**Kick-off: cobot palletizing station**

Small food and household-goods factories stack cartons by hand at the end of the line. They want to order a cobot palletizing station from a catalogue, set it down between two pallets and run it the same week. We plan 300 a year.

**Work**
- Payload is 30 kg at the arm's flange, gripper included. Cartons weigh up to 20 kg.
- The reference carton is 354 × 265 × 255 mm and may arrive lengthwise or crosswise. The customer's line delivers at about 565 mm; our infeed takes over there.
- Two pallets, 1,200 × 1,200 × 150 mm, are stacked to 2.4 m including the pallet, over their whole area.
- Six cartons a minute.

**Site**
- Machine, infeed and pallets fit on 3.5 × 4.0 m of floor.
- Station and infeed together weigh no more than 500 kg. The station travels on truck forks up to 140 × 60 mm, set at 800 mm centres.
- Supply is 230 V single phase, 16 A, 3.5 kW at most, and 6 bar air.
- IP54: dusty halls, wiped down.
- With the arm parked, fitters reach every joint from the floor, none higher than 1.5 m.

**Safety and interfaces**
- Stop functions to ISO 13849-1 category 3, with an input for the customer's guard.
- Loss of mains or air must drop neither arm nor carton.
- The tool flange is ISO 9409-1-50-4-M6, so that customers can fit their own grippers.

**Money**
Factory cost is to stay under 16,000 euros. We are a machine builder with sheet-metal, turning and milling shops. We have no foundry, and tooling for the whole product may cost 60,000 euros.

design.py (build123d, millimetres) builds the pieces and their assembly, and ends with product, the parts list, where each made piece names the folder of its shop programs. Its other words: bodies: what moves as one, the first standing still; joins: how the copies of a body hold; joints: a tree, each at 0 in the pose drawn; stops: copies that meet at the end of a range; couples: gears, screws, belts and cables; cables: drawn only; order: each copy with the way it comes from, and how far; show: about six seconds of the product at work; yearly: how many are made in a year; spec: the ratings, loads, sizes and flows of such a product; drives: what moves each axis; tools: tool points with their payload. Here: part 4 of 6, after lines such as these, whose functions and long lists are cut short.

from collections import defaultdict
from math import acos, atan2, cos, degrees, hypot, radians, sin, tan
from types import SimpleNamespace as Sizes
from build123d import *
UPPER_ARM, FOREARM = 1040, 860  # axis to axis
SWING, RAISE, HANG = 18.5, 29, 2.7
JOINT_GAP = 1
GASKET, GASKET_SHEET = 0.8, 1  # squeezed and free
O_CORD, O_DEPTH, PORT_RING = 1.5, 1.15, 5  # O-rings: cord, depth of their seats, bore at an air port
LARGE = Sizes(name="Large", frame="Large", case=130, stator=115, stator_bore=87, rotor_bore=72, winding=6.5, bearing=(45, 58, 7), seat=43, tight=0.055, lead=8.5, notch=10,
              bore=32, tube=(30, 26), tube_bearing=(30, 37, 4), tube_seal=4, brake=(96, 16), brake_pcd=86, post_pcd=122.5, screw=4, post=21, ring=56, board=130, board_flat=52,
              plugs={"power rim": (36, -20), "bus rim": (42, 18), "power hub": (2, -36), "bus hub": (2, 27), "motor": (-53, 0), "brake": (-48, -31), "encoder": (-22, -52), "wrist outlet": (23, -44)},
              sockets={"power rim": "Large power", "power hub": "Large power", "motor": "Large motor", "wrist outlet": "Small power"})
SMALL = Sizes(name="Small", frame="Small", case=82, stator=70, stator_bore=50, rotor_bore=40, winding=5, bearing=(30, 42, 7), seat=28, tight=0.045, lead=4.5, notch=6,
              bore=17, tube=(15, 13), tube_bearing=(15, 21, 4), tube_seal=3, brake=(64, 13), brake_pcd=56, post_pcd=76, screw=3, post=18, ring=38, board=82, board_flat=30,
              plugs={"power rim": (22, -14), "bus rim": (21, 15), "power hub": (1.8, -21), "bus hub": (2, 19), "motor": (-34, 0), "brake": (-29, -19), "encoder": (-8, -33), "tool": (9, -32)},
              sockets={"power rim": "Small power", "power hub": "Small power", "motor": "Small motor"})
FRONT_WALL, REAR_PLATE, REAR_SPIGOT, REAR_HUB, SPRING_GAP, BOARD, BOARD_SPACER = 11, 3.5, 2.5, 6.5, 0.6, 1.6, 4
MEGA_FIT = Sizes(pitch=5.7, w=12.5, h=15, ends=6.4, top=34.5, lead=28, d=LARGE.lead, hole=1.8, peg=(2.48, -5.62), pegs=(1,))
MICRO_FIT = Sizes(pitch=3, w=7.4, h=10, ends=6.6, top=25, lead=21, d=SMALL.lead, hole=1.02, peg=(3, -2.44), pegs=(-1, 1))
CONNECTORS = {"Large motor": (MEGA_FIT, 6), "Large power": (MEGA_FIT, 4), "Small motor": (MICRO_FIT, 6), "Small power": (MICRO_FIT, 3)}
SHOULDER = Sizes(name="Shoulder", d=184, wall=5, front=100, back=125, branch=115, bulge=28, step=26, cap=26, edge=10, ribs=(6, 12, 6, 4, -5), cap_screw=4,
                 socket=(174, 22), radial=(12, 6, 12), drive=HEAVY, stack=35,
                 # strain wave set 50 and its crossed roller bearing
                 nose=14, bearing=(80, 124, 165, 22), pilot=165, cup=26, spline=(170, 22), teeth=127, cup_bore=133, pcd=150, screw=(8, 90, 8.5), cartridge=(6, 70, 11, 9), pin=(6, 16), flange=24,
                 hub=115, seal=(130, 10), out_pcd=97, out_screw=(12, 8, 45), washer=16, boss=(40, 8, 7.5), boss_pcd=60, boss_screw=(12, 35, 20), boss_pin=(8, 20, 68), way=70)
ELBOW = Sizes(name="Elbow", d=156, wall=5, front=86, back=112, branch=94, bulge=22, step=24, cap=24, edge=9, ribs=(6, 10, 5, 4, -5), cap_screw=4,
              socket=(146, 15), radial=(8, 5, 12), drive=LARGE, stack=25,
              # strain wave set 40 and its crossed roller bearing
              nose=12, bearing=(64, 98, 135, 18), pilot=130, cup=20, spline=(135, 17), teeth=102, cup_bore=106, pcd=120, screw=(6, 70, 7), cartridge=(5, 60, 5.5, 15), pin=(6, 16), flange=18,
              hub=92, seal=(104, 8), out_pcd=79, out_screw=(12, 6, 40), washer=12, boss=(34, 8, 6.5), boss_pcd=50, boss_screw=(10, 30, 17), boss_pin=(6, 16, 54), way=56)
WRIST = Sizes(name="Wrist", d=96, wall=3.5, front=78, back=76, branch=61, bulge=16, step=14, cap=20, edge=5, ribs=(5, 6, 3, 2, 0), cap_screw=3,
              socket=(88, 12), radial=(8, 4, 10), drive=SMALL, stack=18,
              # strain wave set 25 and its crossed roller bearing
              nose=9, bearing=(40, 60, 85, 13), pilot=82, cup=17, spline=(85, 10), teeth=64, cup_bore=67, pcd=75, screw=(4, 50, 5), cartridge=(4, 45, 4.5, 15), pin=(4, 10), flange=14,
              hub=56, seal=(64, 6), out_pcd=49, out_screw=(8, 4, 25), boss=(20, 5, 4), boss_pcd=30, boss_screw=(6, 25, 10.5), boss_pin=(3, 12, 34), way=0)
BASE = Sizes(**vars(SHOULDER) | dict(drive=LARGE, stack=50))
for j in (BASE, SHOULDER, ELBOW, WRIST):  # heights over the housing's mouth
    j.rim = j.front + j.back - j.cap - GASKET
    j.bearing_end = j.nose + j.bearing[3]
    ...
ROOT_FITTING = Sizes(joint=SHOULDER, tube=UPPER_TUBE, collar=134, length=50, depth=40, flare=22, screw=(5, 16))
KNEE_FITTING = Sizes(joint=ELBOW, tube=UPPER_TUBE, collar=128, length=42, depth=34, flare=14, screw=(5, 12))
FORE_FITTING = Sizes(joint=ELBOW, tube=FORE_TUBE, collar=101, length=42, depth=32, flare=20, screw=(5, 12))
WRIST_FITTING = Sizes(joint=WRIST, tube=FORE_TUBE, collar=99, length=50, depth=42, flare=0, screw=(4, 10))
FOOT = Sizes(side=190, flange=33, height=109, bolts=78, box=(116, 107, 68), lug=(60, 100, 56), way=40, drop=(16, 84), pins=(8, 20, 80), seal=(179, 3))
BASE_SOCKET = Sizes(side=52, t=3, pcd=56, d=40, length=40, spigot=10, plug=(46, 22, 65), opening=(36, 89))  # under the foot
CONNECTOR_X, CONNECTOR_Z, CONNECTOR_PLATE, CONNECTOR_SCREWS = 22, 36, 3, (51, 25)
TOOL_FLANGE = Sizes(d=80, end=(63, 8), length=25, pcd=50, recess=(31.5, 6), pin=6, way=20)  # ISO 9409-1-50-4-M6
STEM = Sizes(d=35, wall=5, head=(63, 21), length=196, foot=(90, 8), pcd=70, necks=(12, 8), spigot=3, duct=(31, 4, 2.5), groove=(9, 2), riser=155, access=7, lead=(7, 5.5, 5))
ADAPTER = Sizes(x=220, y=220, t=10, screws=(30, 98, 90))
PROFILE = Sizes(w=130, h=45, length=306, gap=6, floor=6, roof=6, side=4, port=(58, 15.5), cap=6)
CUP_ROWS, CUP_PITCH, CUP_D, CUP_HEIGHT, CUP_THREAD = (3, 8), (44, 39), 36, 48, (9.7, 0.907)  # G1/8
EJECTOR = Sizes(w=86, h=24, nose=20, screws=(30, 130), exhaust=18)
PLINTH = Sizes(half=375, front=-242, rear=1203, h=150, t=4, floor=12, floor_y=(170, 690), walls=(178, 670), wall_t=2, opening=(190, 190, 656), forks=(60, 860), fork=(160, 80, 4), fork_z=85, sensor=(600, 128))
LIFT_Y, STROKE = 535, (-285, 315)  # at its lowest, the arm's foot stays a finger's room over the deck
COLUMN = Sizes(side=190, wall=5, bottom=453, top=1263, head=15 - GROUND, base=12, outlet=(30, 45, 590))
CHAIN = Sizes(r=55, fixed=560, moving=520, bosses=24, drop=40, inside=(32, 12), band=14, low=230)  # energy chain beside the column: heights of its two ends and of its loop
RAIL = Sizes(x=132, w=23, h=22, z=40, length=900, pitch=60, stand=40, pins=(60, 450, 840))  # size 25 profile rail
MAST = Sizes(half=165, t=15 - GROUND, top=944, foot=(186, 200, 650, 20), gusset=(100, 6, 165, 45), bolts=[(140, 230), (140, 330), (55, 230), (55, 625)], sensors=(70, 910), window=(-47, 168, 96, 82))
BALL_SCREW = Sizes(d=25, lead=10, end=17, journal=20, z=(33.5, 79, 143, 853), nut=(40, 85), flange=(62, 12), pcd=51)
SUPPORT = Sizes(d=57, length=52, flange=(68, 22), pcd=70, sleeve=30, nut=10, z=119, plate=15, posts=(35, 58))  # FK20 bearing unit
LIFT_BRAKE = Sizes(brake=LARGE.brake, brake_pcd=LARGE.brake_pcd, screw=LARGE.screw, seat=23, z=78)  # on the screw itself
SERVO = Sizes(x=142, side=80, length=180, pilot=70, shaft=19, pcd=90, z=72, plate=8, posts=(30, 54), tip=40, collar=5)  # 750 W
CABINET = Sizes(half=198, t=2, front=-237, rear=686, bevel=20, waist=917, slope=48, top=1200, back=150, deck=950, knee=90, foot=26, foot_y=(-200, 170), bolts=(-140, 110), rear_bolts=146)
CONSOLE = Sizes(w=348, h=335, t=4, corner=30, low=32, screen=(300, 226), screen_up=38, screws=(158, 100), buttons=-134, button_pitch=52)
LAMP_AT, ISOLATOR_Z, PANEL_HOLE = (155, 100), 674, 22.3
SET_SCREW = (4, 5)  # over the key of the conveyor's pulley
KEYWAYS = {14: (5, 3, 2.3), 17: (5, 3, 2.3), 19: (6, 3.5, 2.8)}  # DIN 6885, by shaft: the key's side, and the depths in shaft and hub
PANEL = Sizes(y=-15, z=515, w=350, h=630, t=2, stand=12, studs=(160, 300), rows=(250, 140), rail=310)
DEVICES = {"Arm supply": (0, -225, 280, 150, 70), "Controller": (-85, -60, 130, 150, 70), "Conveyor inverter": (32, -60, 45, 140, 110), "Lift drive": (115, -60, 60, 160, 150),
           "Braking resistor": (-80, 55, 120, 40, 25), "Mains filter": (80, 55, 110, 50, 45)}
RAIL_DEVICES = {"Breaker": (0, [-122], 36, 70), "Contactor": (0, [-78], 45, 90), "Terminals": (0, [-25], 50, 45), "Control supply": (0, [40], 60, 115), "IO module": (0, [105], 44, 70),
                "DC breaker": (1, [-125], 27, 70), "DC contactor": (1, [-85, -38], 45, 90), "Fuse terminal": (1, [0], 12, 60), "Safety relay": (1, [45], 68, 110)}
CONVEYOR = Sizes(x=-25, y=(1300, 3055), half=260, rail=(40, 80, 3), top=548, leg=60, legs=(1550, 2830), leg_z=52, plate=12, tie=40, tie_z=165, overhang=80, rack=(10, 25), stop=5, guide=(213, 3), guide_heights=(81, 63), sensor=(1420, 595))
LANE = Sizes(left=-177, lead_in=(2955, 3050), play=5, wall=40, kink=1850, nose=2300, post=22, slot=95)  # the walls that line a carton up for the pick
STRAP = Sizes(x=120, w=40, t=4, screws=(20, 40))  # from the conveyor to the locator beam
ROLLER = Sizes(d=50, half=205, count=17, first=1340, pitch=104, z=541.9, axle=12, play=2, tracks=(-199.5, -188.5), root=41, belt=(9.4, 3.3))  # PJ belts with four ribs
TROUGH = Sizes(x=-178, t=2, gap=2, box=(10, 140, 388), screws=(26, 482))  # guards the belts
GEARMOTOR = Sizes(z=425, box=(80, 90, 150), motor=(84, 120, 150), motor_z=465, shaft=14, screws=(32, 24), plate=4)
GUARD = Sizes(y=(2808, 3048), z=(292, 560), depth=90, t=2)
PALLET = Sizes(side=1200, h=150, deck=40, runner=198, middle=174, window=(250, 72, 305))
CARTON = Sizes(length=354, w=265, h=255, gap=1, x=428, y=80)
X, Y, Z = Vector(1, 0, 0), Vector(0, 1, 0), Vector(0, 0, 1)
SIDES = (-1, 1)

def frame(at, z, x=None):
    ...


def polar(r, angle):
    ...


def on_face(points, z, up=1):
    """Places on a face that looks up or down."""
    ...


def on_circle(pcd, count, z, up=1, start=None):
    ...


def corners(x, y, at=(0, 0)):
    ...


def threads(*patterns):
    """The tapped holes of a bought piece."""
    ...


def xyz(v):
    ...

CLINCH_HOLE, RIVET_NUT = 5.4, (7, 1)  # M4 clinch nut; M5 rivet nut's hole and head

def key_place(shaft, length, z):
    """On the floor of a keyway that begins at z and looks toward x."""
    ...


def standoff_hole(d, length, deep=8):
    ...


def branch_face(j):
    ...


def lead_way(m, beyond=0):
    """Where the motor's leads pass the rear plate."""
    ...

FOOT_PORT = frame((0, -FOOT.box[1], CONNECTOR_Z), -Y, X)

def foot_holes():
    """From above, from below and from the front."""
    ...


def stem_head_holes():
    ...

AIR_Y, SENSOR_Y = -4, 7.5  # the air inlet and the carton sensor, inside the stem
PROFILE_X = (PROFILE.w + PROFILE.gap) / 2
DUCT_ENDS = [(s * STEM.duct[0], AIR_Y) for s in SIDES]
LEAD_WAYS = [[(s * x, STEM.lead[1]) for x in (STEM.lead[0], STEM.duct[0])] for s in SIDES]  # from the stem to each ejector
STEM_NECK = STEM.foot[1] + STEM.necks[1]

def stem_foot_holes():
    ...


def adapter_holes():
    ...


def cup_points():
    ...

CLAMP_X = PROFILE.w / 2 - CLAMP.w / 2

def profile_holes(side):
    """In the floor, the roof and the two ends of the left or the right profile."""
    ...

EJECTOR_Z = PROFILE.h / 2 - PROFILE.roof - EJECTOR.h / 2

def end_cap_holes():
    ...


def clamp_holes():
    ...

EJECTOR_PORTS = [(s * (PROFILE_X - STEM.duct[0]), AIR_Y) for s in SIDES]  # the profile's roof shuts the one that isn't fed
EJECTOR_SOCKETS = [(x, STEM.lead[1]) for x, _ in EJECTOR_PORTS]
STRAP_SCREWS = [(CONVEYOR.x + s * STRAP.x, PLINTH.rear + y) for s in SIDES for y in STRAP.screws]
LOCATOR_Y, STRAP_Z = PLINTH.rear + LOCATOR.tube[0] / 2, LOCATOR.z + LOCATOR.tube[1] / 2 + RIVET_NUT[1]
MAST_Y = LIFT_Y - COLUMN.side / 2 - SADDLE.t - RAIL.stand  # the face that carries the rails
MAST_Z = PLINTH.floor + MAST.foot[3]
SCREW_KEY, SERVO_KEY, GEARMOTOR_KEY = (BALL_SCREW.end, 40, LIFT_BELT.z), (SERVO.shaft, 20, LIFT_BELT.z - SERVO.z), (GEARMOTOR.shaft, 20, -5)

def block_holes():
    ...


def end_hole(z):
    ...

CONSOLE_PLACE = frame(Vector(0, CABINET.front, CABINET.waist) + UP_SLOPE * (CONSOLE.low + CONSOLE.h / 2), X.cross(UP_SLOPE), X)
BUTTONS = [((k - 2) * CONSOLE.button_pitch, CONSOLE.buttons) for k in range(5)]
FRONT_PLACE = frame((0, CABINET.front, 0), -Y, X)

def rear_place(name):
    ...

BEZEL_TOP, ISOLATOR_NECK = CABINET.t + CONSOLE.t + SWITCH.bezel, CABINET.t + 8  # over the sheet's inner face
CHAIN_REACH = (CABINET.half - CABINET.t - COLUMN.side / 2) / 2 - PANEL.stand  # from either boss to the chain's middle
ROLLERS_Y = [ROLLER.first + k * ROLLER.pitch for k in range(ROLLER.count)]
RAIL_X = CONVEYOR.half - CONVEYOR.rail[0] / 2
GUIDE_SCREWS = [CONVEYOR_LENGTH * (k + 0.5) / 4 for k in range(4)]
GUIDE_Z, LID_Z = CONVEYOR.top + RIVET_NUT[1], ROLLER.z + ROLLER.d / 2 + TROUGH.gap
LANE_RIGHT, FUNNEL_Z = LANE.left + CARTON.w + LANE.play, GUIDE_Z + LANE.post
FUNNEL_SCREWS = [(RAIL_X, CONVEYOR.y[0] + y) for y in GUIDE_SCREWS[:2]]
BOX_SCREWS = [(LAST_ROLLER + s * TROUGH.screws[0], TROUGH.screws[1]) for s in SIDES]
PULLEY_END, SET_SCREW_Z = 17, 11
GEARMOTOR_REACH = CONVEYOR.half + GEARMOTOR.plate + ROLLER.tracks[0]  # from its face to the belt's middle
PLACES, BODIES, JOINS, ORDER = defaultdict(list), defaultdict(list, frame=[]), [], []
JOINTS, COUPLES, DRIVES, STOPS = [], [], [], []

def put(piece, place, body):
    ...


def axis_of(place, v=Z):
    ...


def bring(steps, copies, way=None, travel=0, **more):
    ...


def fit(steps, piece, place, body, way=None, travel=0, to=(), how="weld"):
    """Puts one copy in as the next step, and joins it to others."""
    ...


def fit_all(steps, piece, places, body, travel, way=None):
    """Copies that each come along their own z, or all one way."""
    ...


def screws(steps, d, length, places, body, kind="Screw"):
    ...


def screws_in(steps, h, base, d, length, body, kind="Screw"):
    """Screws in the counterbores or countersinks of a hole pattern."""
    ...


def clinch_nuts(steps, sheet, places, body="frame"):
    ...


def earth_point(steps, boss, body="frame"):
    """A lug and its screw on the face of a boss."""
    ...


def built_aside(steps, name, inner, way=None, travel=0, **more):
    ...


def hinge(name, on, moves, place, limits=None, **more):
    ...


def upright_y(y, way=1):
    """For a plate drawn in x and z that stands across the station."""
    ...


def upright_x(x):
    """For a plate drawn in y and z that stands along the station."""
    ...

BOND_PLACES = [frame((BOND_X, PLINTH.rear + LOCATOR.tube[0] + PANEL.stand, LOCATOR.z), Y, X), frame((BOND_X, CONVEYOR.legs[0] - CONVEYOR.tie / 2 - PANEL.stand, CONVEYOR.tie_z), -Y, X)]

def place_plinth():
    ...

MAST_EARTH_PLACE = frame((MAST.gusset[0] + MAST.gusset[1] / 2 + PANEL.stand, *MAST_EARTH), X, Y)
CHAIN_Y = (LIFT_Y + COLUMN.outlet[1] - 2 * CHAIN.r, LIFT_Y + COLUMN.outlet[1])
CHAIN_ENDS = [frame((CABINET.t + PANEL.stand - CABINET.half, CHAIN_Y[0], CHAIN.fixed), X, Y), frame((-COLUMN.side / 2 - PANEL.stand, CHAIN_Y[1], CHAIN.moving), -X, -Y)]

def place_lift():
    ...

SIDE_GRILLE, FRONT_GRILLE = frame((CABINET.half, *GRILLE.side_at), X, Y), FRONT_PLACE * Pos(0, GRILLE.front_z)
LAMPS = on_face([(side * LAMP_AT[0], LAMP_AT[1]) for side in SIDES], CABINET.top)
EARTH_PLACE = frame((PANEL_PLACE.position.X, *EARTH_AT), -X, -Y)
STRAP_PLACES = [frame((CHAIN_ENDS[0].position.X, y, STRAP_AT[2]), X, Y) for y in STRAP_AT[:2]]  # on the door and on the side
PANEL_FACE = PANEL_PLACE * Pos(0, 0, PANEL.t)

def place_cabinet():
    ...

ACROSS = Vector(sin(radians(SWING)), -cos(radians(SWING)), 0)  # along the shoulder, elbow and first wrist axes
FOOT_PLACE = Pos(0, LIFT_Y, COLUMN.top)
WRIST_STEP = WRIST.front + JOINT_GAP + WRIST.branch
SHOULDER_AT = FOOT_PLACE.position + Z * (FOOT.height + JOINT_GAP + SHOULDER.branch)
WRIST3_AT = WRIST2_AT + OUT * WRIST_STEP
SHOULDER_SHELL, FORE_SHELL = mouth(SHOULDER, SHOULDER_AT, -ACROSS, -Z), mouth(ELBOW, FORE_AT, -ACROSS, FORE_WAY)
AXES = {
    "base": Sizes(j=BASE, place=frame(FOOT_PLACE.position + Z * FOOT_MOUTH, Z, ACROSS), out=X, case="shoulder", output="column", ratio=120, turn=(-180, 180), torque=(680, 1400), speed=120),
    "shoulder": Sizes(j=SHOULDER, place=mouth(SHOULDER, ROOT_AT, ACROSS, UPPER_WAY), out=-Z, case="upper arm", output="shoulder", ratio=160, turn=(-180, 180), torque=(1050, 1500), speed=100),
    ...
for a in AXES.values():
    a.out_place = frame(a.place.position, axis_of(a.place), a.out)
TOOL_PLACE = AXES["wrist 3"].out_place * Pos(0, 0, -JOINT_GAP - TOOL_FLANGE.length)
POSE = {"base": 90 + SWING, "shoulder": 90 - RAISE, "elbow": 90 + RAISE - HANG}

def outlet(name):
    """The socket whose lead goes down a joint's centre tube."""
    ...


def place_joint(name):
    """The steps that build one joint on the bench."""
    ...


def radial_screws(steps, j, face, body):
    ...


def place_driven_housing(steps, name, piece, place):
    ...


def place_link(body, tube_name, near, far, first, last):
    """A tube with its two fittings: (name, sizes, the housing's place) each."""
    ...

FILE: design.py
def place_arm():
    s = place_joint("base")
    c = []
    foot = fit(c, "Arm foot", FOOT_PLACE, "column")
    fit(c, "Foot seal", FOOT_PLACE * Pos(0, 0, FOOT.height - FOOT.seal[1]), "column", Z, 10, [foot], "press")
    built_aside(s, "foot", c, -Z, FOOT.height)
    above, below, _ = foot_holes()
    screws_in(s, below[0], FOOT_PLACE, *SHOULDER.out_screw[1:], "column", "High-tensile washer screw")
    port = FOOT_PLACE * FOOT_PORT
    c = []
    fit(c, "Connector plate", port, "column")
    fit_all(c, "Foot connector", [port * Pos(side * CONNECTOR_X, 0, CONNECTOR_PLATE) for side in SIDES], "column", 15)
    fit_all(c, "Connector nut", [port * p for p in on_face([(side * CONNECTOR_X, 0) for side in SIDES], 0, -1)], "column", 10)
    built_aside(s, "connectors", c, -Y, 15)
    screws(s, 4, 10, [port * Pos(*p, CONNECTOR_PLATE) for p in corners(*CONNECTOR_SCREWS)], "column")
    fit(s, "Base socket", FOOT_PLACE, "column", -Z, 20)
    screws(s, 4, 10, [FOOT_PLACE * p for p in on_circle(BASE_SOCKET.pcd, 4, -BASE_SOCKET.t, -1)], "column")
    fit(s, "Base plug", FOOT_PLACE, "column", -Z, 25)  # on the slack of the column's lines, while the arm hangs over it
    built_aside(ORDER, "base", s, Z, 100)
    screws_in(ORDER, above[0], FOOT_PLACE, 12, 35, "column")
    s = place_joint("shoulder")
    place_driven_housing(s, "shoulder", "Shoulder bracket housing", SHOULDER_SHELL)
    built_aside(ORDER, "shoulder", s, Z, 150)
    radial_screws(ORDER, SHOULDER, SHOULDER_SHELL * branch_face(SHOULDER), "shoulder")
    s = place_joint("elbow")
    place_driven_housing(s, "elbow", "Forearm housing", FORE_SHELL)
    place_link("upper arm", "Upper tube", ("Root fitting", ROOT_FITTING, AXES["shoulder"].place), ("Elbow fitting", KNEE_FITTING, AXES["elbow"].place), "elbow", s)
    place_link("forearm", "Forearm tube", ("Forearm fitting", FORE_FITTING, FORE_SHELL), ("Wrist fitting", WRIST_FITTING, AXES["wrist 1"].place), "wrist 1", place_joint("wrist 1"))
    for name in ("wrist 2", "wrist 3"):
        face = AXES[name].place * branch_face(WRIST)
        built_aside(ORDER, name, place_joint(name), -axis_of(face), 20)
        radial_screws(ORDER, WRIST, face, AXES[name].case)
    face = AXES["wrist 3"].out_place * Pos(0, 0, -JOINT_GAP)
    fit(ORDER, "Tool flange", face, "gripper", -Z, 20)
    radial_screws(ORDER, WRIST, face, "gripper")


ADAPTER_PLACE = TOOL_PLACE * Pos(0, 0, -STEM.length - ADAPTER.t)
RISER_TOP = ADAPTER_PLACE * Pos(0, AIR_Y, ADAPTER.t + STEM_NECK + STEM.spigot + STEM.riser)
CUP_Z = ADAPTER_PLACE.position.Z - PROFILE.h - CUP_HEIGHT


def place_gripper():
    g, s, body = [], [], "gripper"
    fit(g, "Adapter plate", ADAPTER_PLACE, body)
    top = ADAPTER_PLACE * Pos(0, 0, ADAPTER.t)
    fit(g, "Carton sensor", top * Pos(0, SENSOR_Y), body, Z, 25)
    stem = fit(s, "Stem", top * Pos(0, 0, STEM_NECK), body)  # TIG butt welded through its wall, and dressed flush
    fit(s, "Stem foot", top, body, -Z, 10, [stem])
    fit(s, "Stem head", TOOL_PLACE, body, Z, 10, [stem])
    fit(s, "Air riser", RISER_TOP * Pos(0, 0, -STEM.riser), body, Z, STEM.length + 5)
    fit(s, "Push-in fitting", RISER_TOP, body, Z, 35)
    fit(s, "Duct O-ring", top * Pos(0, AIR_Y, O_DEPTH - O_CORD / 2), body, -Z, 5)
    built_aside(g, "stem", s, Z, 40)
    screws_in(g, stem_foot_holes()[0], top, 6, 16, body)
    fit(ORDER, "Dowel 6x14", TOOL_PLACE * Pos(TOOL_FLANGE.pcd / 2, 0, -7), body, -Z, 12, ["Tool flange-1"], "press")
    built_aside(ORDER, "gripper", g, -Z, 20)
    screws_in(ORDER, stem_head_holes()[0], TOOL_PLACE, 6, 20, body)
    fit_all(ORDER, "Port O-ring", [ADAPTER_PLACE * p for p in on_face(DUCT_ENDS, O_DEPTH - O_CORD / 2, -1)], body, 5)
    for side, name in zip(SIDES, ("Left profile", "Right profile")):
        p, place = [], ADAPTER_PLACE * Pos(side * PROFILE_X, 0, -PROFILE.h / 2)
        fit(p, name, place, body)
        e = []
        fit(e, "Ejector", seat := place * Pos(0, 0, EJECTOR_Z), body)
        fit_all(e, "Port O-ring", [seat * Pos(*at, EJECTOR.h / 2 - O_DEPTH + O_CORD / 2) for at in (*EJECTOR_PORTS, EJECTOR_SOCKETS[side < 0])], body, 5)
        built_aside(p, name.lower() + " ejector", e, Y, PROFILE.length / 2 + 30)
        screws_in(p, profile_holes(side)[1][3], place, 4, 12, body)
        for end, cap_name in zip(SIDES, ("End cap", "Exhaust cap")):
            face = place * frame((0, end * PROFILE.length / 2, 0), Y * end, X * -end)
            fit(p, "End gasket", face, body, Y * end, 15)
            fit(p, cap_name, face * Pos(0, 0, GASKET), body, Y * end, 15)
            screws_in(p, end_cap_holes()[0], face * Pos(0, 0, GASKET), 4, 16, body)
        fit_all(p, "Suction cup", [place * Pos(*at, -PROFILE.h / 2) for at in cup_points()], body, 15, -Z)
        fit(p, "Side clamp", clamp := place * Pos(side * CLAMP_X, 0, PROFILE.h / 2) * Rot(0, 0, 90 - 90 * side), body, Z, 10)
        screws_in(p, clamp_holes()[0], clamp, 4, 12, body)
        built_aside(ORDER, name.lower(), p, -Z, 20)
    screws_in(ORDER, adapter_holes()[1], ADAPTER_PLACE, 5, 16, body)


CONVEYOR_PLACE = Pos(CONVEYOR.x, 0, 0)
GEARMOTOR_PLACE = CONVEYOR_PLACE * frame((-CONVEYOR.half - GEARMOTOR.plate, ROLLERS_Y[-1], GEARMOTOR.z), X, Y)


def place_conveyor():
    c, o, s = CONVEYOR, CONVEYOR_PLACE, []
    leg_x, rails, legs = c.half - c.leg / 2, [], {}
    for side in SIDES:  # MIG welded
        f = []
        rail = fit(f, "Conveyor rail", o * frame((side * RAIL_X, c.y[0], c.top - c.rail[1] / 2), Y, -X), "frame")
        fit(f, "Roller rack", o * upright_x(side * (c.half - c.rail[0] - c.rack[0] / 2) - c.rack[0] / 2), "frame", X * -side, 20, [rail])
        for y in c.legs:
            legs[side, y] = fit(f, "Conveyor leg", o * Pos(side * leg_x, y, c.leg_z + c.plate), "frame", -Z, 20, [rail])
            fit(f, "Leg plate", o * Pos(side * leg_x, y, c.leg_z), "frame", -Z, 20, [legs[side, y]])
        fit(f, "Long tie", o * frame((side * leg_x, c.legs[0] + c.leg / 2, c.tie_z), Y, X), "frame", X * side, 60, [legs[side, y] for y in c.legs])
        built_aside(s, f"conveyor side {len(rails) + 1}", f, X, 20)
        if not rails:
            ties = {y: fit(s, "Cross tie", o * frame((c.leg / 2 - leg_x, y, c.tie_z), X, Y), "frame", X, 20, [legs[side, y]]) for y in c.legs}
        rails.append(rail)
    JOINS.extend([tie, legs[1, y], "weld"] for y, tie in ties.items())
    fit(s, "Cross tie", o * frame((c.tie + 15, c.legs[1] + c.overhang - 2 * (c.half - c.leg), c.tie_z + c.tie), Y, X), "frame", Z, 20, [ties[c.legs[1]]])  # lies lengthwise on the far one
    fit(s, "Weld boss", BOND_PLACES[1] * Pos(0, 0, -PANEL.stand), "frame", -Y, 20, [ties[c.legs[0]]])
    earth_point(s, BOND_PLACES[1])
    for side in SIDES:
        fit(s, "Conveyor strap", o * Pos(side * STRAP.x, PLINTH.rear, STRAP_Z), "frame", -Y, 20, [ties[c.legs[0]]])
    wall = o * frame((TROUGH.x, c.y[1], 0), -X, -Y)
    f = []
    trough = fit(f, "Belt trough", wall, "frame")
    clinch_nuts(f, trough, [wall * Pos(*p, TROUGH.t) for p in BOX_SCREWS])
    built_aside(s, "trough", f, path=[[30, 0, 0], [0, 0, 120]])
    JOINS.extend([trough, legs[-1, y], "weld"] for y in c.legs)
    fit(s, "End stop", o * upright_y(c.y[0], -1), "frame", -Y, 20, rails)
    holder = fit(s, "Motor plate", o * upright_x(-c.half - GEARMOTOR.plate), "frame", -X, 20, rails[:1])
    fit(s, "Motor guard", o * upright_x(-c.half - GUARD.depth), "frame", -X, 20, [holder])
    for side, rail in zip(SIDES, rails):
        for end, y in zip(SIDES, c.y):
            fit(s, "Rail plug", o * frame((side * RAIL_X, y, c.top - c.rail[1] / 2), Y * end, X * -end), "frame", Y * end, 25, [rail], "press")
    fit_all(s, "Foot nut", [o * p for p in on_face([(side * leg_x, y) for side, y in legs], c.leg_z, -1)], "frame", 10)
    fit_all(s, "Levelling foot", [o * Pos(side * leg_x, y) for side, y in legs], "frame", 50, -Z)
    case, shaft = bring(s, [put("Gearmotor", GEARMOTOR_PLACE, "frame"), put("Gearmotor shaft", GEARMOTOR_PLACE, "conveyor drive")], Y, 120)
    screws(s, 6, 12, [GEARMOTOR_PLACE * Pos(*p, GEARMOTOR.plate) for p in corners(*GEARMOTOR.screws)], "frame")
    place, (side, sunk, _) = GEARMOTOR_PLACE * Pos(0, 0, GEARMOTOR_REACH), KEYWAYS[GEARMOTOR.shaft]
    fit(s, "Key 5x5x20", place * key_place(*GEARMOTOR_KEY), "conveyor drive", Y, 10)
    driver = fit(s, "Drive pulley", place, "conveyor drive", X, 30)
    fit_all(s, "Set screw", [place * frame((GEARMOTOR.shaft / 2 - sunk + side + SET_SCREW[1], 0, SET_SCREW_Z), X)], "conveyor drive", 10)
    fit(s, "Pulley box", wall * Pos(0, 0, -TROUGH.t), "frame", X, 120)
    screws(s, 4, 6, [wall * p for p in on_face(BOX_SCREWS, -TROUGH.t, -1)], "frame")
    hinge("conveyor", "frame", "conveyor drive", GEARMOTOR_PLACE)
    DRIVES.append({"joint": "conveyor", "by": [case, shaft], "rated": 7, "peak": 12, "speed": 680})
    before, last = "conveyor", Vector(0, ROLLERS_Y[-1], GEARMOTOR.z)
    for k, y in enumerate(ROLLERS_Y[::-1]):
        name, centre = f"roller {k + 1}", Vector(0, y, ROLLER.z)
        place = o * frame(centre, X, Y)
        _, tube = bring(s, [put("Roller axle", place, "frame"), put("Roller", place, name)], Z, 40)
        between = o * frame(last + X * (ROLLER.tracks[k % 2] - ROLLER.belt[0] / 2), X, centre - last)
        belt, = bring(s, [put("Roller belt" if k else "Drive belt", between, "frame")], in_place="wound")  # endless: it is stretched over the roller's end
        hinge(name, "frame", name, place)
        COUPLES.append({"follows": name, "drive": before, "between": [tube, driver], "belt": belt})
        before, driver, last = name, tube, centre
    for side, name in zip(SIDES, ("Left guide", "Right guide")):
        f, place = [], o * frame((0, c.y[side < 0], GUIDE_Z), Z, X * side)
        nuts = fit_all(s, "Rivet nut", [place * Pos(RAIL_X, y, -RIVET_NUT[1]) for y in GUIDE_SCREWS], "frame", 15)
        JOINS.extend([nut, rails[side > 0], "crimp"] for nut in nuts)
        guide = fit(f if side < 0 else s, name, place, "frame", Z, 30)
        if side < 0:
            fit(f, "Belt lid", o * Pos(0, 0, LID_Z), "frame", X, 10, [guide])
            built_aside(s, name.lower(), f, Z, 30)
        screws(s, 5, 16, [place * Pos(RAIL_X, y, c.guide[1]) for y in GUIDE_SCREWS[2 * (side > 0):]], "frame")
    fit_all(s, "Funnel post", [o * p for p in on_face(FUNNEL_SCREWS, GUIDE_Z)], "frame", 20)
    f, wall = [], LANE_RIGHT + c.guide[1]
    funnel = fit(f, "Funnel guide", o * Pos(0, 0, FUNNEL_Z), "frame")
    fit(f, "Sensor boss", o * frame((wall, *c.sensor), X), "frame", X, 10, [funnel])
    fit(f, "Light sensor", o * frame((LANE_RIGHT + 1, *c.sensor), -X), "frame", X, 30)
    fit(f, "Sensor nut", o * frame((wall + PANEL.stand, *c.sensor), X, Y), "frame", X, 50)
    built_aside(s, "funnel", f, Z, 30)
    screws(s, 5, 12, [o * p for p in on_face(FUNNEL_SCREWS, FUNNEL_Z + c.guide[1])], "frame", "Washer screw")
    built_aside(ORDER, "conveyor", s, Y, 100)
    screws(ORDER, 5, 16, on_face(STRAP_SCREWS, STRAP_Z + STRAP.t), "frame")


def carton_place(side, layer, i, n):
    """The layers are laid crosswise."""
    k = CARTON
    dx, dy = (size + k.gap for size in ((k.length, k.w), (k.w, k.length))[layer])
    return Pos(side * (k.x + dx * (i + 0.5)), k.y + dy * (n + 0.5), PALLET.h + layer * k.h) * Rot(0, 0, 90 * layer)


def place_loads():
    reach = (CARTON.length + CARTON.w) / 2 - 5
    for side, body in zip(SIDES, ("left pallet", "right pallet")):
        s = []
        pallet = fit(s, "Pallet", at := Pos(side * (PLINTH.half + PALLET.side / 2 + 1), PALLET.side / 2), body)
        low = {fit(s, "Carton", place, body, Z, CARTON.h + 5, [pallet], "rests"): place.position for place in (carton_place(side, 0, i, n) for i in range(3) for n in range(4))}
        for i, n in ((i, n) for i in range(4) for n in range(3) if n < 2 or i < 2):
            place = carton_place(side, 1, i, n)
            under = [name for name, p in low.items() if max(abs(p.X - place.position.X), abs(p.Y - place.position.Y)) < reach]
            fit(s, "Carton", place, body, Z, CARTON.h + 5, under, "rests")
        built_aside(ORDER, body, s, X * side, PALLET.side)
        JOINTS.append({"name": body, "type": "slide", "on": "frame", "moves": body, "at": xyz(at.position), "axis": [side, 0, 0], "range": [0, PALLET.side], "loose": True})  # a truck takes it away


place_plinth()
place_lift()
place_cabinet()
place_arm()
place_gripper()
place_conveyor()
place_loads()


# ---------------------------------------------------------------- cables and air
# A lead's cores are drawn as one cable, and it ends on its plug or terminal
BEND = 3.25  # radius, in diameters
BLACK, GREY, GREEN, BLUE, ORANGE, EARTH = "black rubber", "grey rubber", "green rubber", "blue rubber", "orange rubber", "#9ab820 rubber"
CABLES = []


def along(body, place, *points):
    return [(body, (place * Pos(p)).position) for p in points]


def fixed(*points):
    return along("frame", Pos(), *points)


def cable(d, finish, way):
    """A cable through (body, corner) pairs, with every corner rounded; a corner may have its own radius."""
    ways = [(b[1] - a[1]).normalized() for a, b in zip(way, way[1:])]
    through = [(*way[0], ways[0])]
    for (body, corner, *own), u, v in zip(way[1:], ways, ways[1:]):
        angle = u.get_angle(v)
        if angle < 1:
            through.append((body, corner, u))
            continue
        inward, count, r = (v - u * u.dot(v)).normalized(), int(angle // 31) + 1, own[0] if own else BEND * d
        start = corner - u * r * tan(radians(angle / 2))
        for a in (radians(angle * k / count) for k in range(count + 1)):
            through.append((body, start + u * r * sin(a) + inward * r * (1 - cos(a)), u * cos(a) + inward * sin(a)))
    CABLES.append({"d": d, "finish": finish, "through": [[body, xyz(p), xyz(v)] for body, p, v in through + [(*way[-1], ways[-1])]]})


# Each line through the arm, in the large and in the small joints: diameter, place in the centre tube, height over the board;
# and its places in the energy chain, in the column's grommet and at the mouth of the shoulder's centre tube
LINES = {"power": Sizes(finish=ORANGE, large=(MEGA_FIT.d, (2, -5), MEGA_FIT.lead), small=(MICRO_FIT.d, (1.8, -3.8), MICRO_FIT.lead), chain=0, grommet=(0, -5), mouth=(-5.5, -2)),
         "bus": Sizes(finish=GREEN, large=(5, (2, 6), 6), small=(4, (1.8, 3.9), 7), chain=9, grommet=(5, 4), mouth=(5.5, -3)),
         "air": Sizes(finish=BLUE, large=(6, (-6, 0), 18), small=(6, (-3.2, 0), 23), chain=-9, grommet=(-5, 4), mouth=(0, 7))}
OVER_BASE = BASE.motor + SHOULDER.branch  # the shoulder's axis, over the base joint's zero


def lane(line, j):
    return LINES[line].small if j is WRIST else LINES[line].large


def plug_at(line, name, end):
    """The bus goes into each board at the rim's socket, port 0, and out at the hub's; it comes to base and shoulder up their tubes, so there its two leads change places."""
    if line == "bus" and name in ("base", "shoulder"):
        end = "hub" if end == "rim" else "rim"
    return AXES[name].j.drive.plugs.get(f"{line} {end}", (0, 0))


def by_tube(line, name):
    """From the plug on a joint's board down its centre tube; the hose has no plug."""
    a = AXES[name]
    j, (_, spot, high) = a.j, lane(line, a.j)
    z = j.board + BOARD + high
    if line == "air":
        z, plug = OVER_BASE + LINES[line].mouth[1] if j is BASE else z, []
    elif line == "power" and j is ELBOW:
        z, (x, y) = j.board + BOARD + MICRO_FIT.lead, j.drive.plugs[outlet(name)]
        plug = [(x, y, z), (x, y + 16, z)]
    else:
        plug = [(*plug_at(line, name, "hub"), z)]
    return along(a.case, a.place, *plug, (*spot, z)) + along(a.output, a.place, (*spot, j.nose))


def by_branch(line, name):
    """From the plug on a joint's board, past its motor and out of the branch."""
    a = AXES[name]
    j, (d, spot, high) = a.j, lane(line, a.j)
    x, y = plug_at(line, name, "rim")
    z, case = j.board + BOARD + high, j.drive.case / 2
    if j is WRIST:
        riser = [(case - (4 if line == "air" else 5.5), y, z), (case + 6.2, 0.85 * spot[1], j.front + spot[0] - 1.5 * (line != "air"))]
    else:
        riser = [((r**2 - y**2) ** 0.5, y, level) for r, level in ((case + 1.5, z), (case + d / 2 + 2.5, j.front + 14))] + [(j.branch + 40, y, j.front + 14)]
    return along(a.case, a.place, *[(x, y, z)] * (line != "air"), *riser)


def into_shoulder(line):
    a, (side, rise), way = AXES["base"], LINES[line].mouth, []
    if line != "air":
        (x, y), z = plug_at(line, "base", "rim"), BASE.board + BOARD + lane(line, BASE)[2]
        way = [(x, y, z), (LARGE.board_flat + 2, y, z), (SHOULDER.front - 20, side, OVER_BASE + rise)]
    return along(a.case, a.place, *way, (SHOULDER.front + 5, side, OVER_BASE + rise)) + by_tube(line, "shoulder")[-2::-1]


def into_forearm(line):
    way = by_tube(line, "elbow")
    body, last = way[-1]
    return way + [(body, last - ACROSS * (ELBOW.nose + JOINT_GAP + ELBOW.front))] + by_branch(line, "wrist 1")[::-1]


def terminal(name, u=0, v=0, copy=0):
    """A point on the face of a device; those on a rail have their terminals on a shoulder."""
    if name in DEVICES:
        x, y, _, _, depth = DEVICES[name]
        return (PANEL_FACE * Pos(x + u, y + v, depth)).position
    row, places, _, depth = RAIL_DEVICES[name]
    return (PANEL_FACE * Pos(places[copy] + u, PANEL.rows[row] + 35 * v, 0.6 * depth)).position


def from_plate(x, *where):
    p = terminal(*where)
    return fixed(p, (x, p.Y, p.Z))


CHAIN_X = CHAIN_ENDS[0].position.X + CHAIN_REACH


def round_the_chain(x):
    """From its fixed end down round its loop, and up to the end on the column."""
    (near, far), r = CHAIN_Y, CHAIN.r - 1
    return [("frame", Vector(x, near, CHAIN.fixed - CHAIN.drop)), ("frame", Vector(x, near, CHAIN.low), r), ("column", Vector(x, far, CHAIN.low), r), ("column", Vector(x, far, CHAIN.moving - CHAIN.drop))]


def up_the_column(line, high, end):
    """Along the cabinet's left side, through the energy chain, and up inside the column to the plug under the foot."""
    (dy, dz), x, (near, far) = LINES[line].grommet, CHAIN_X + LINES[line].chain, CHAIN_Y
    wall, inside, y, z, plug = CHAIN_ENDS[0].position.X + 10, 28 - COLUMN.side / 2, far + dy, COLUMN.outlet[2] + dz, -sum(BASE_SOCKET.plug[1:])
    return (fixed((wall, 250, high), (wall, near, high), (x, near, CHAIN.fixed + 60)) + round_the_chain(x)
            + along("column", Pos(), (x, y, z), (inside, y, z), (inside, y, COLUMN.top + plug - 95)) + along("column", FOOT_PLACE, (*end, plug - 15), (*end, plug)))

def lay_arm():
    base = AXES["base"].place
    for side in SIDES:  # the energy chain is drawn as its two side bands
        cable(CHAIN.band, BLACK, round_the_chain(CHAIN_X + side * (CHAIN.inside[0] + CHAIN.band) / 2))
    for k, (line, source) in enumerate((("power", ("DC contactor", -10, -1, 1)), ("bus", ("Safety relay", 28, 1)), ("air", None))):
        (large, spot, _), small, finish = lane(line, BASE), lane(line, WRIST)[0], LINES[line].finish
        under = (FOOT_PLACE.inverse() * base * Pos(spot)).position
        feed = from_plate(-20 * k, *source) if source else fixed(AIR_OUTLET, AIR_OUTLET + Z * 60, (GAP_X, AIR_OUTLET.Y - 60, AIR_OUTLET.Z + 60), (GAP_X, 190, AIR_OUTLET.Z + 60))
        cable(large, finish, feed + up_the_column(line, 720 + 12 * k, (under.X, under.Y)))
        hops = [(large, along("column", FOOT_PLACE, (under.X, under.Y, BASE_SOCKET.spigot)) + by_tube(line, "base")[::-1]), (large, into_shoulder(line)),
                (large, by_branch(line, "shoulder") + by_branch(line, "elbow")[::-1]), (small, into_forearm(line)),
                (small, by_tube(line, "wrist 1") + by_branch(line, "wrist 2")[::-1]), (small, by_tube(line, "wrist 2") + by_branch(line, "wrist 3")[::-1])]
        if line == "air":
            tool = by_tube(line, "wrist 3") + along("gripper", RISER_TOP, (0, 0, 30), (0, 0, 7))
            hops = [(large, [point for _, way in hops for point in way] + tool)]
        for d, way in hops:
            cable(d, finish, way)
    for side, d, finish in zip(SIDES, (6, 5), (ORANGE, GREEN)):  # the foot's two connectors are the arm's power and signal inlets for a stand with no way through it
        x, y, z = side * CONNECTOR_X, -FOOT.drop[1], -12
        start, *rest = along("column", FOOT_PLACE, (x, 5 - FOOT.box[1], CONNECTOR_Z), (x, y, CONNECTOR_Z), (x, y, z), (*polar(BASE_SOCKET.d / 2, side * 15 - 90), z))
        cable(d, finish, [start, (*rest[0], 17.9), *rest[1:]])
    a, z, (x, y) = AXES["wrist 3"], WRIST.board + BOARD + 6, SMALL.plugs["tool"]
    ends = [[(0, SENSOR_Y, ADAPTER.t + STEM.length + 4), (0, SENSOR_Y, ADAPTER.t + 14)]]
    for (near, v), (far, _) in LEAD_WAYS:
        near, far, level = near * 0.83, far * 1.03, ADAPTER.t + 2.8
        ends.append([(near, v, ADAPTER.t + STEM.length + 4), (near, v, level), (far, v, level), (far, v, -PROFILE.roof - 6)])
    for k, (spot, end) in enumerate(zip(((2.5, -3), (4, 0), (2.5, 3)), ends)):  # the carton sensor and the two ejectors
        cable(2, GREY, along(a.case, a.place, (x + 2 * k - 2, y, z), (x + 2 + 2 * k, -22, z + 1), (*spot, z + 1)) + along(a.output, a.place, (*spot, WRIST.nose), (*spot, -8)) + along("gripper", ADAPTER_PLACE, *end))
    for a in AXES.values():
        j, m = a.j, a.j.drive
        top, lead, (x, y) = j.board + BOARD, lead_way(m), m.plugs["motor"]
        z = top + CONNECTORS[m.sockets["motor"]][0].lead
        cable(m.lead, BLACK, along(a.case, a.place, (*lead, j.plate - REAR_SPIGOT - 0.5), (*lead, z), (x, y + (17 if m is SMALL else 32), z), (x, y, z)))
        for plug, r, z in (("brake", m.brake[0] / 2, j.plate + REAR_PLATE + 6), ("encoder", m.board / 2 - 1, j.reader - 1)):
            x, y = m.plugs[plug]
            turn = -((m.board**2 / 4 - y**2) ** 0.5) - 5
            start = -(max(r**2 - y**2, 0) ** 0.5)
            cable(1.8, GREY, along(a.case, a.place, (start, y, z), (turn, y, z), (turn, y, top + 4), (x, y, top + 4)))


GAP_X = CABINET.half - 17  # between the mast and the right side
AIR_INLET = RISER_TOP * Pos(0, 0, 12)
AIR_EXHAUST = ADAPTER_PLACE * Pos(PROFILE_X, PROFILE.length / 2 - 20, EJECTOR_Z - PROFILE.h / 2)
AIR_OUTLET = (rear_place("air") * Pos(0, 60, -CABINET.t - 20)).position


def through_gland(name, side, x, *where):
    """From a device, past the mast, out of a gland in the rear."""
    at = rear_place(name).position
    return from_plate(x, *where) + fixed((x, 150, at.Z), (side * GAP_X, 190, at.Z), (side * GAP_X, 590, at.Z), (at.X, 640, at.Z), (at.X, at.Y + 14, at.Z))


def lay_cabinet():
    for d, finish, x, a, b in (
            # 230 V
            (8, BLACK, 20, ("Breaker", 0, -1), ("Mains filter", -40, 0)), (8, BLACK, 30, ("Mains filter", 0, 0), ("Terminals", 15, -1)),
            (6, BLACK, 30, ("Terminals", -15, 1), ("Contactor", -5, 1)), (6, BLACK, 45, ("Terminals", 0, 1), ("Control supply", 0, 1)),
            (8, BLACK, -8, ("Terminals", -15, -1), ("Arm supply", -20, 40)), (6, BLACK, 0, ("Contactor", 0, -1), ("Lift drive", 0, 60)),
            (6, BLACK, 15, ("Contactor", 12, -1), ("Conveyor inverter", 0, 50)),
            # 48 V
            (8.5, ORANGE, 60, ("Arm supply", -125, 40), ("DC breaker", 0, -1)), (6, ORANGE, 70, ("DC breaker", 0, 1), ("DC contactor", 5, 1)),
            (6, ORANGE, 70, ("DC contactor", -5, -1), ("DC contactor", 5, 1, 1)), (6, ORANGE, 80, ("DC contactor", 5, -1, 1), ("Braking resistor", -20, 0)),
            (4, ORANGE, 50, ("Arm supply", -5, 40), ("Fuse terminal", 0, -1)), (4, ORANGE, 55, ("Fuse terminal", 0, 1), ("Safety relay", -14, 1)),
            # 24 V
            (5, BLUE, 50, ("Control supply", -20, -1), ("Controller", 40, 50)), (5, BLUE, 48, ("Control supply", -8, -1), ("Safety relay", 20, -1)),
            (5, BLUE, 55, ("Control supply", 6, -1), ("IO module", -15, -1)), (5, BLUE, 10, ("Control supply", 13, -1), ("Lift drive", 18, 60)),
            # the safety controller's outputs: three coils with their mirror contacts, and two STO inputs
            (4, GREY, 52, ("Safety relay", -28, 1), ("Contactor", -14, -1)), (4, GREY, 58, ("Safety relay", -21, 1), ("DC contactor", -12, 1)),
            (4, GREY, 62, ("Safety relay", -28, -1), ("DC contactor", 16, -1, 1)), (4, GREY, 12, ("Safety relay", 12, -1), ("Lift drive", -18, 60)),
            (4, GREY, 52, ("Safety relay", -4, -1), ("Conveyor inverter", 12, 35)),
            # EtherCAT, and the inverter's start
            (4, GREEN, 45, ("Controller", 20, 50), ("Safety relay", -12, -1)), (4, GREEN, 22, ("Controller", 40, -40), ("IO module", 8, -1)),
            (4, GREEN, 15, ("IO module", 15, -1), ("Lift drive", 0, 20)), (5, GREY, 40, ("IO module", 0, -1), ("Conveyor inverter", 0, 20))):
        cable(d, finish, from_plate(x, *a) + from_plate(x, *b)[::-1])
    earth, switch = EARTH_PLACE.position, (FRONT_PLACE * Pos(0, ISOLATOR_Z, -CABINET.t - 70)).position
    cable(3.5, EARTH, from_plate(50, "Terminals", 18, 1) + fixed((50, earth.Y, earth.Z + 40), earth + Vector(-2, 0, 40), earth + Vector(-2, 0, 7)))
    lug = MAST_EARTH_PLACE.position + X * 2
    cable(3.5, EARTH, from_plate(60, "Terminals", 8, -1) + fixed((lug.X, 200, lug.Z + 60), lug + Z * 60, lug + Z * 7))
    door, side = (place.position + X * 2 for place in STRAP_PLACES)
    cable(3.5, EARTH, along("door", Pos(), door - Z * 7, door - Z * 70) + fixed(side - Z * 70, side - Z * 7))
    near, far = ((place * Pos(0, 0, 2)).position for place in BOND_PLACES)
    cable(3.5, EARTH, fixed(near - Z * 7, near - Z * 50, (far.X, far.Y, near.Z - 50), far - Z * 7))
    mains = rear_place("mains").position
    cable(10, BLACK, fixed(mains + Y * 28, (mains.X, 650, mains.Z), (-GAP_X, 615, mains.Z - 90), (-GAP_X, 190, mains.Z - 90), (-110, 120, mains.Z - 90), (-12, switch.Y + 60, switch.Z), switch - X * 12))
    cable(8, BLACK, fixed(switch + X * 12, switch + Vector(12, 40, 0), (-20, switch.Y + 40, 800)) + from_plate(-20, "Breaker", 0, 1)[::-1])
    # console, lamps and fans
    inward = -axis_of(CONSOLE_PLACE)
    ends = [((CONSOLE_PLACE * Pos(*at, -CABINET.t - 45)).position, inward, ("IO module", 6 * k - 22, 1) if k % 2 else ("Safety relay", 4 * k - 4, 1)) for k, at in enumerate(BUTTONS)]
    ends += [((place * Pos(0, 0, -CABINET.t - 25)).position, -Z, ("IO module", 8 + 6 * k, 1)) for k, place in enumerate(LAMPS)]
    ends += [((place * Pos(0, 0, -45)).position, -axis_of(place), ("Control supply", 20 * side, 1)) for side, place in zip(SIDES, (FRONT_GRILLE, SIDE_GRILLE))]
    ends += [((CONSOLE_PLACE * Pos(30 * side, CONSOLE.screen_up, -CABINET.t - 42)).position, inward, where) for side, where in zip(SIDES, (("Controller", 0, 50), ("Control supply", 20, -1)))]
    for k, (at, way, where) in enumerate(ends):
        lead = [at + way * 30] + [Vector(30 - 6 * k, at.Y, 1040)] * (way == -Z)
        cable(5, GREY, fixed(at, *lead) + from_plate(30 - 6 * k, *where)[::-1])
    # sensors of the pallets and the lift, the pressure switch, the lift's motor and brake, and the guard
    for k, side in enumerate(SIDES):
        y, z = PLINTH.sensor
        cable(5, GREY, fixed((side * (PLINTH.half - 55), y, z), (side * 260, y, z), (side * 260, 200, z), (side * 40, 200, z), (side * 40, 200, 400)) + from_plate(-40 - 5 * k, "IO module", 4 * k - 9, -1)[::-1])
        z = MAST.sensors[k]
        cable(5, GREY, fixed((0, MAST_Y + RAIL.stand - 57, z), (0, 230, z), (0, 230, 500 + 300 * k)) + from_plate(-50 - 5 * k, "IO module", 4 * k + 5, -1)[::-1])
        top = Vector(SERVO.x + 10, LIFT_Y + 12 * side, SERVO.z + SERVO.length)
        cable(7 - k, (ORANGE, GREEN)[k], fixed(top, top + Z * (30 + 60 * k), (GAP_X, 470, top.Z + 30 + 60 * k), (GAP_X, 200, top.Z + 30 + 60 * k), (0, 170, 380 + 20 * k))
              + from_plate(-10 * k, "Lift drive", 15 * side, -65)[::-1])
    switch = AIR_OUTLET + Vector(12, -10, 0)
    cable(5, GREY, fixed(switch, switch + Z * 30, (GAP_X, 590, switch.Z + 30), (GAP_X, 190, switch.Z + 30), (0, 170, switch.Z + 30)) + from_plate(-30, "IO module", 19, -1)[::-1])
    brake, x = Vector(-LIFT_BRAKE.brake[0] / 2, LIFT_Y, LIFT_BRAKE.z - 6), -GAP_X
    cable(4, GREY, fixed(brake, (x, brake.Y, brake.Z), (x, 215, brake.Z), (-120, 215, 240)) + from_plate(-55, "Safety relay", 4, -1)[::-1])
    cable(6, GREY, through_gland("guard", 1, -15, "Safety relay", 28, -1) + fixed(rear_place("guard").position + Y * 28))
    # the conveyor's motor and its carton sensor
    c, deck = CONVEYOR, PLINTH.h + 5
    for name, d, where, shift in (("conveyor", 8, ("Conveyor inverter", 0, -50), 0), ("sensors", 6, ("IO module", -19, -1), 15)):
        at = rear_place(name).position
        way = through_gland(name, 1, -25 - shift, *where) + fixed((at.X, at.Y + 90 - 2 * shift, at.Z), (at.X + shift, at.Y + 90 - 2 * shift, deck), (at.X + shift, c.y[0] + 60, deck))
        if shift:
            end, x = Vector(c.x + LANE_RIGHT + 56, *c.sensor), c.x + c.half + 20
            way += fixed((x, end.Y, deck + 60), (x, end.Y, end.Z), end)
        else:
            x, y, z = c.x + c.half - c.rail[0] - d, c.legs[0] - c.leg, c.top - c.rail[1] + 15  # up a leg, and along the inside of the right rail
            end = (GEARMOTOR_PLACE * Pos(GEARMOTOR.box[1] / 2 + 70, GEARMOTOR.motor_z - GEARMOTOR.z, -1)).position
            way += fixed((x, y, deck), (x, y, z), (x, c.y[1] - 15, z), (end.X + 140, c.y[1] - 15, z), (end.X + 70, end.Y, end.Z), end)
        cable(d, GREY if shift else BLACK, way)


lay_arm()
lay_cabinet()


# ---------------------------------------------------------------- the work
def reach(carton, lift, clear, turn):
    """The joint values that bring the cups onto a carton's top, or clear above it."""
    wrist = carton + Z * (CARTON.h + WRIST3_AT.Z - CUP_Z + clear - lift) - SHOULDER_AT
    aside = (WRIST3_AT - SHOULDER_AT).dot(ACROSS)
    out = (wrist.X**2 + wrist.Y**2 - aside**2) ** 0.5
    base = (degrees(atan2(wrist.Y, wrist.X) - atan2(aside, out)) - SWING + 90) % 360 - 270
    span = hypot(out - WRIST_STEP, wrist.Z)
    rise = degrees(atan2(wrist.Z, out - WRIST_STEP) + acos((UPPER_ARM**2 + span**2 - FOREARM**2) / (2 * UPPER_ARM * span)))
    fold = degrees(acos((span**2 - UPPER_ARM**2 - FOREARM**2) / (2 * UPPER_ARM * FOREARM)))
    shoulder, elbow = RAISE - rise, fold - POSE["elbow"]
    return {name: round(value, 1) for name, value in {"lift": lift, "base": base, "shoulder": shoulder, "elbow": elbow, "wrist 1": -shoulder - elbow, "wrist 2": 0, "wrist 3": turn - base}.items()}


# One cycle: from the left pallet to the pick place at the conveyor's end, and on to the free place on the right pallet
PICK, DROP = Vector(CONVEYOR.x + (LANE.left + LANE_RIGHT) / 2, CONVEYOR.y[0] + CARTON.length / 2, ROLLER.z + ROLLER.d / 2), carton_place(1, 1, 2, 2).position
SHOW = [{"move": move, "seconds": seconds} for move, seconds in (
    ({**reach(PICK, 150, 260, 0), "wrist 2": -12, "conveyor": 900}, 1.8), ({**reach(PICK, 100, 0, 0), "conveyor": 1200}, 0.8), (reach(PICK, 170, 300, 0), 0.8),
    (reach(DROP, 0, 420, -180), 1.9), (reach(DROP, -130, 0, -180), 1.4))]


def made(folder, material, finish, **more):
    return {"folder": folder, "material": material, "finish": finish, **more}


def bought(what, material, finish, grams, **more):
    return {"bought": what, "material": material, "finish": finish, "grams": grams, **more}


def thread(male, d, pitch, z0, z1):
    return [{"male": male, "d": d, "pitch": pitch, "from": [0, 0, z0], "to": [0, 0, z1]}]


def copies(name, piece):
    return [place * piece for place in PLACES[name]]


PIECES = {
    "Plinth deck": made("plinth_deck", "mild steel S235", "#262626 paint"),
    "Plinth end": made("plinth_end", "mild steel S235", "#262626 paint"),
    "Plinth floor": made("plinth_floor", "mild steel S235", "#262626 paint"),
    "Plinth wall": made("plinth_wall", "mild steel S235", "#262626 paint"),
    "Fork pocket": made("fork_pocket", "mild steel S235", "#262626 paint"),
    "Anchor pad": made("anchor_pad", "mild steel S235", "#262626 paint"),
    "Locator beam": made("locator_beam", "mild steel S235", "#9a9a9a paint"),
    "Locator foot": made("locator_foot", "mild steel S235", "#9a9a9a paint"),
    "Mast": made("mast", "mild steel S235", "#262626 paint"),
    "Mast foot": made("mast_foot", "mild steel S235", "#262626 paint"),
    "Gusset": made("gusset", "mild steel S235", "#262626 paint"),
    "Column": made("column", "mild steel S235", "#262626 paint"),
    "Column head": made("column_head", "mild steel S235", "#262626 paint"),
    "Column base": made("column_base", "mild steel S235", "#262626 paint"),
    "Saddle": made("saddle", "mild steel S235", "#262626 paint"),
    "Bearing plate": made("bearing_plate", "mild steel S235", "zinc steel"),
    "Lift stop": made("lift_stop", "mild steel S235", "zinc steel"),
    "Servo plate": made("servo_plate", "mild steel S235", "zinc steel"),
    "Brake mount": made("brake_mount", "aluminium 6061-T6", "aluminium"),
    "Rail": bought("profile rail and carriage 25, standard, 900 long, 26.5 kN", "bearing steel", "bright steel", 2890),
    "Rail block": bought("profile rail and carriage 25, standard, 900 long, 26.5 kN", "bearing steel", "bright steel", 510, threads=threads(block_holes())),
    "Ball screw": bought("ball screw and nut 25 x 10, thread 710 long, 29 kN, end machined for FK20, with keyway and end thread", "bearing steel", "bright steel", 2730, threads=thread(True, 20, 1, BALL_SCREW.z[1], BALL_SCREW.z[1] + 15) + threads(end_hole(BALL_SCREW.z[0]))),
    "Ball nut": bought("ball screw and nut 25 x 10, thread 710 long, 29 kN, end machined for FK20, with keyway and end thread", "bearing steel", "bright steel", 560),
    "Screw bearing housing": bought("ball screw fixed bearing unit FK20, paired angular contact bearings and lock nut", "steel", "blackened steel", 850),
    "Screw bearing inner": bought("ball screw fixed bearing unit FK20, paired angular contact bearings and lock nut", "bearing steel", "bright steel", 300, threads=thread(False, 20, 1, BALL_SCREW.z[1] - SUPPORT.z, BALL_SCREW.z[1] - SUPPORT.z + SUPPORT.nut)),
    "Screw pulley": bought("timing pulley HTD 5M, 48 teeth, for 15 wide, bore 17 with keyway", "steel", "steel", 610),
    "Motor pulley": bought("timing pulley HTD 5M, 24 teeth, for 15 wide, bore 19 with keyway", "steel", "steel", 170),
    "Lift belt": bought("timing belt HTD 465-5M-15", "rubber CR", "black rubber", 28),
    "Lift brake": bought("spring-applied brake 10 N m, 24 V 12 W, keyed hub 17, 96 x 16", "steel", "blackened steel", 620),
    "Lift brake disc": bought("spring-applied brake 10 N m, 24 V 12 W, keyed hub 17, 96 x 16", "steel", "steel", 130),
    "End washer": bought("shaft end washer 28 x 6.6 x 3", "steel", "zinc steel", 14),
    "Key 5x5x20": bought("parallel key DIN6885 A 5 x 5 x 20, steel C45", "steel C45", "bright steel", 3.7),
    "Key 5x5x40": bought("parallel key DIN6885 A 5 x 5 x 40, steel C45", "steel C45", "bright steel", 7.6),
    "Key 6x6x20": bought("parallel key DIN6885 A 6 x 6 x 20, steel C45", "steel C45", "bright steel", 5.3),
    "Lift servo": bought("AC servo motor 80 frame, 750 W, 2.4 N m, 3000 rpm, 230 V, with 3.2 N m brake and absolute encoder", "aluminium", "black paint", 2600),
    "Lift servo rotor": bought("AC servo motor 80 frame, 750 W, 2.4 N m, 3000 rpm, 230 V, with 3.2 N m brake and absolute encoder", "steel", "bright steel", 900, threads=threads(end_hole(-SERVO.tip))),
    "Servo post": bought("hexagon standoff M8 x 32, male and female", "steel", "zinc steel", 35, threads=threads(standoff_hole(8, SERVO.z - SERVO.plate - MAST_Z, 17)) + thread(True, 8, 1.25, 0, -14)),
    "Bearing post": bought("hexagon standoff M8 x 72, male and female", "steel", "zinc steel", 77, threads=threads(standoff_hole(8, SUPPORT.z - SUPPORT.plate - MAST_Z, 17)) + thread(True, 8, 1.25, 0, -14)),
    "Washer screw M5x12": bought("cap screw M5 x 12 with captive washer, 8.8", "steel", "zinc steel", 4.5, threads=thread(True, 5, 0.8, 0, -12)),
    "Washer screw M6x16": bought("cap screw M6 x 16 with captive washer, 8.8", "steel", "zinc steel", 7, threads=thread(True, 6, 1, 0, -16)),
    "Washer screw M8x20": bought("cap screw M8 x 20 with captive washer, 8.8", "steel", "zinc steel", 15, threads=thread(True, 8, 1.25, 0, -20)),
    "Washer screw M8x30": bought("cap screw M8 x 30 with captive washer, 8.8", "steel", "zinc steel", 19, threads=thread(True, 8, 1.25, 0, -30)),
    "Clinch nut": {"bought": "CLINCH M4"},
    "Sensor nut": {"bought": "ISO4035 M12x1"},
    "Foot nut": {"bought": "ISO4035 M12"},
    "Port O-ring": {"bought": "ORING 5x1.5"},
    "Buffer": bought("rubber buffer 30 x 18 with M8 stud", "rubber NR", "black rubber", 28, threads=thread(True, 8, 1.25, 0, -12)),
    "Proximity sensor": bought("inductive proximity sensor M12 x 1, flush, 4 mm range, 24 V", "brass", "nickel", 30, threads=thread(True, 12, 1, 0, -55)),
    "Left side": made("left_side", "steel DC01", "#ececec paint"),
    "Right side": made("right_side", "steel DC01", "#ececec paint"),
    "Cabinet front": made("cabinet_front", "steel DC01", "#ececec paint"),
    "Cabinet deck": made("cabinet_deck", "steel DC01", "#ececec paint"),
    "Door": made("door", "steel DC01", "#ececec paint"),
    "Door rib": made("door_rib", "steel DC01", "#ececec paint"),
    "Door spacer": made("door_spacer", "steel DC01", "#ececec paint"),
    "Door stop": made("door_stop", "steel DC01", "#ececec paint"),
    "Hatch": made("hatch", "steel DC01", "#ececec paint"),
    "Hatch gasket": made("hatch_gasket", "rubber NBR", "black rubber"),
    "Column wiper": made("column_wiper", "rubber NBR", "black rubber"),
    "Door seal": bought("self-adhesive hollow D seal 8 x 5.5, soft EPDM sponge, 30 N/m at 1.5 mm", "foam", "black rubber", 25),
    "Console plate": made("console_plate", "aluminium 5052-H32", "#555557 paint"),
    "Electrical plate": made("electrical_plate", "galvanised steel DX51D", "zinc steel"),
    "Weld boss": bought("weld boss M6, 20 x 12, unplated", "mild steel S235", "steel", 27, threads=thread(False, 6, 1, 0, 12)),
    "Hinge leaf": bought("surface hinge 50 x 52", "zinc", "chrome", 45),
    "Door hinge leaf": bought("surface hinge 50 x 52", "zinc", "chrome", 35),
    "Lock barrel": bought("quarter-turn cabinet lock with detent, 19 mm", "zinc", "chrome", 20, threads=thread(True, 19, 1, -2, 6)),
    "Lock cam": bought("quarter-turn cabinet lock with detent, 19 mm", "steel", "zinc steel", 30),
    "Lock bezel": bought("bezel nut M19 x 1 for the cabinet lock", "zinc", "chrome", 12, threads=thread(False, 19, 1, 0, 6)),
    "Touchscreen": bought("panel touchscreen 15 inch, 24 V 20 W", "glass and aluminium", "#4c4c4e plastic", 2600),
    "Stop contact block": bought("22 mm emergency stop switch, two opening contacts 24 V 2 A, latching", "PA6", "black plastic", 45, threads=thread(True, 22, 1, 0, BEZEL_TOP)),
    "Stop button": bought("22 mm emergency stop switch, two opening contacts 24 V 2 A, latching", "PC", "black plastic", 5, threads=thread(True, 12, 1, BEZEL_TOP, BEZEL_TOP + 8)),
    "Red contact block": bought("22 mm push button, red, spring return, 24 V 2 A", "PA6", "black plastic", 45, threads=thread(True, 22, 1, 0, BEZEL_TOP)),
    "Red button": bought("22 mm push button, red, spring return, 24 V 2 A", "PC", "#d03030 plastic", 5),
    "Yellow contact block": bought("22 mm push button, yellow, spring return, 24 V 2 A", "PA6", "black plastic", 45, threads=thread(True, 22, 1, 0, BEZEL_TOP)),
    "Yellow button": bought("22 mm push button, yellow, spring return, 24 V 2 A", "PC", "#e6cf50 plastic", 5),
    "Green contact block": bought("22 mm push button, green, spring return, 24 V 2 A", "PA6", "black plastic", 45, threads=thread(True, 22, 1, 0, BEZEL_TOP)),
    "Green button": bought("22 mm push button, green, spring return, 24 V 2 A", "PC", "#9fd0a0 plastic", 5),
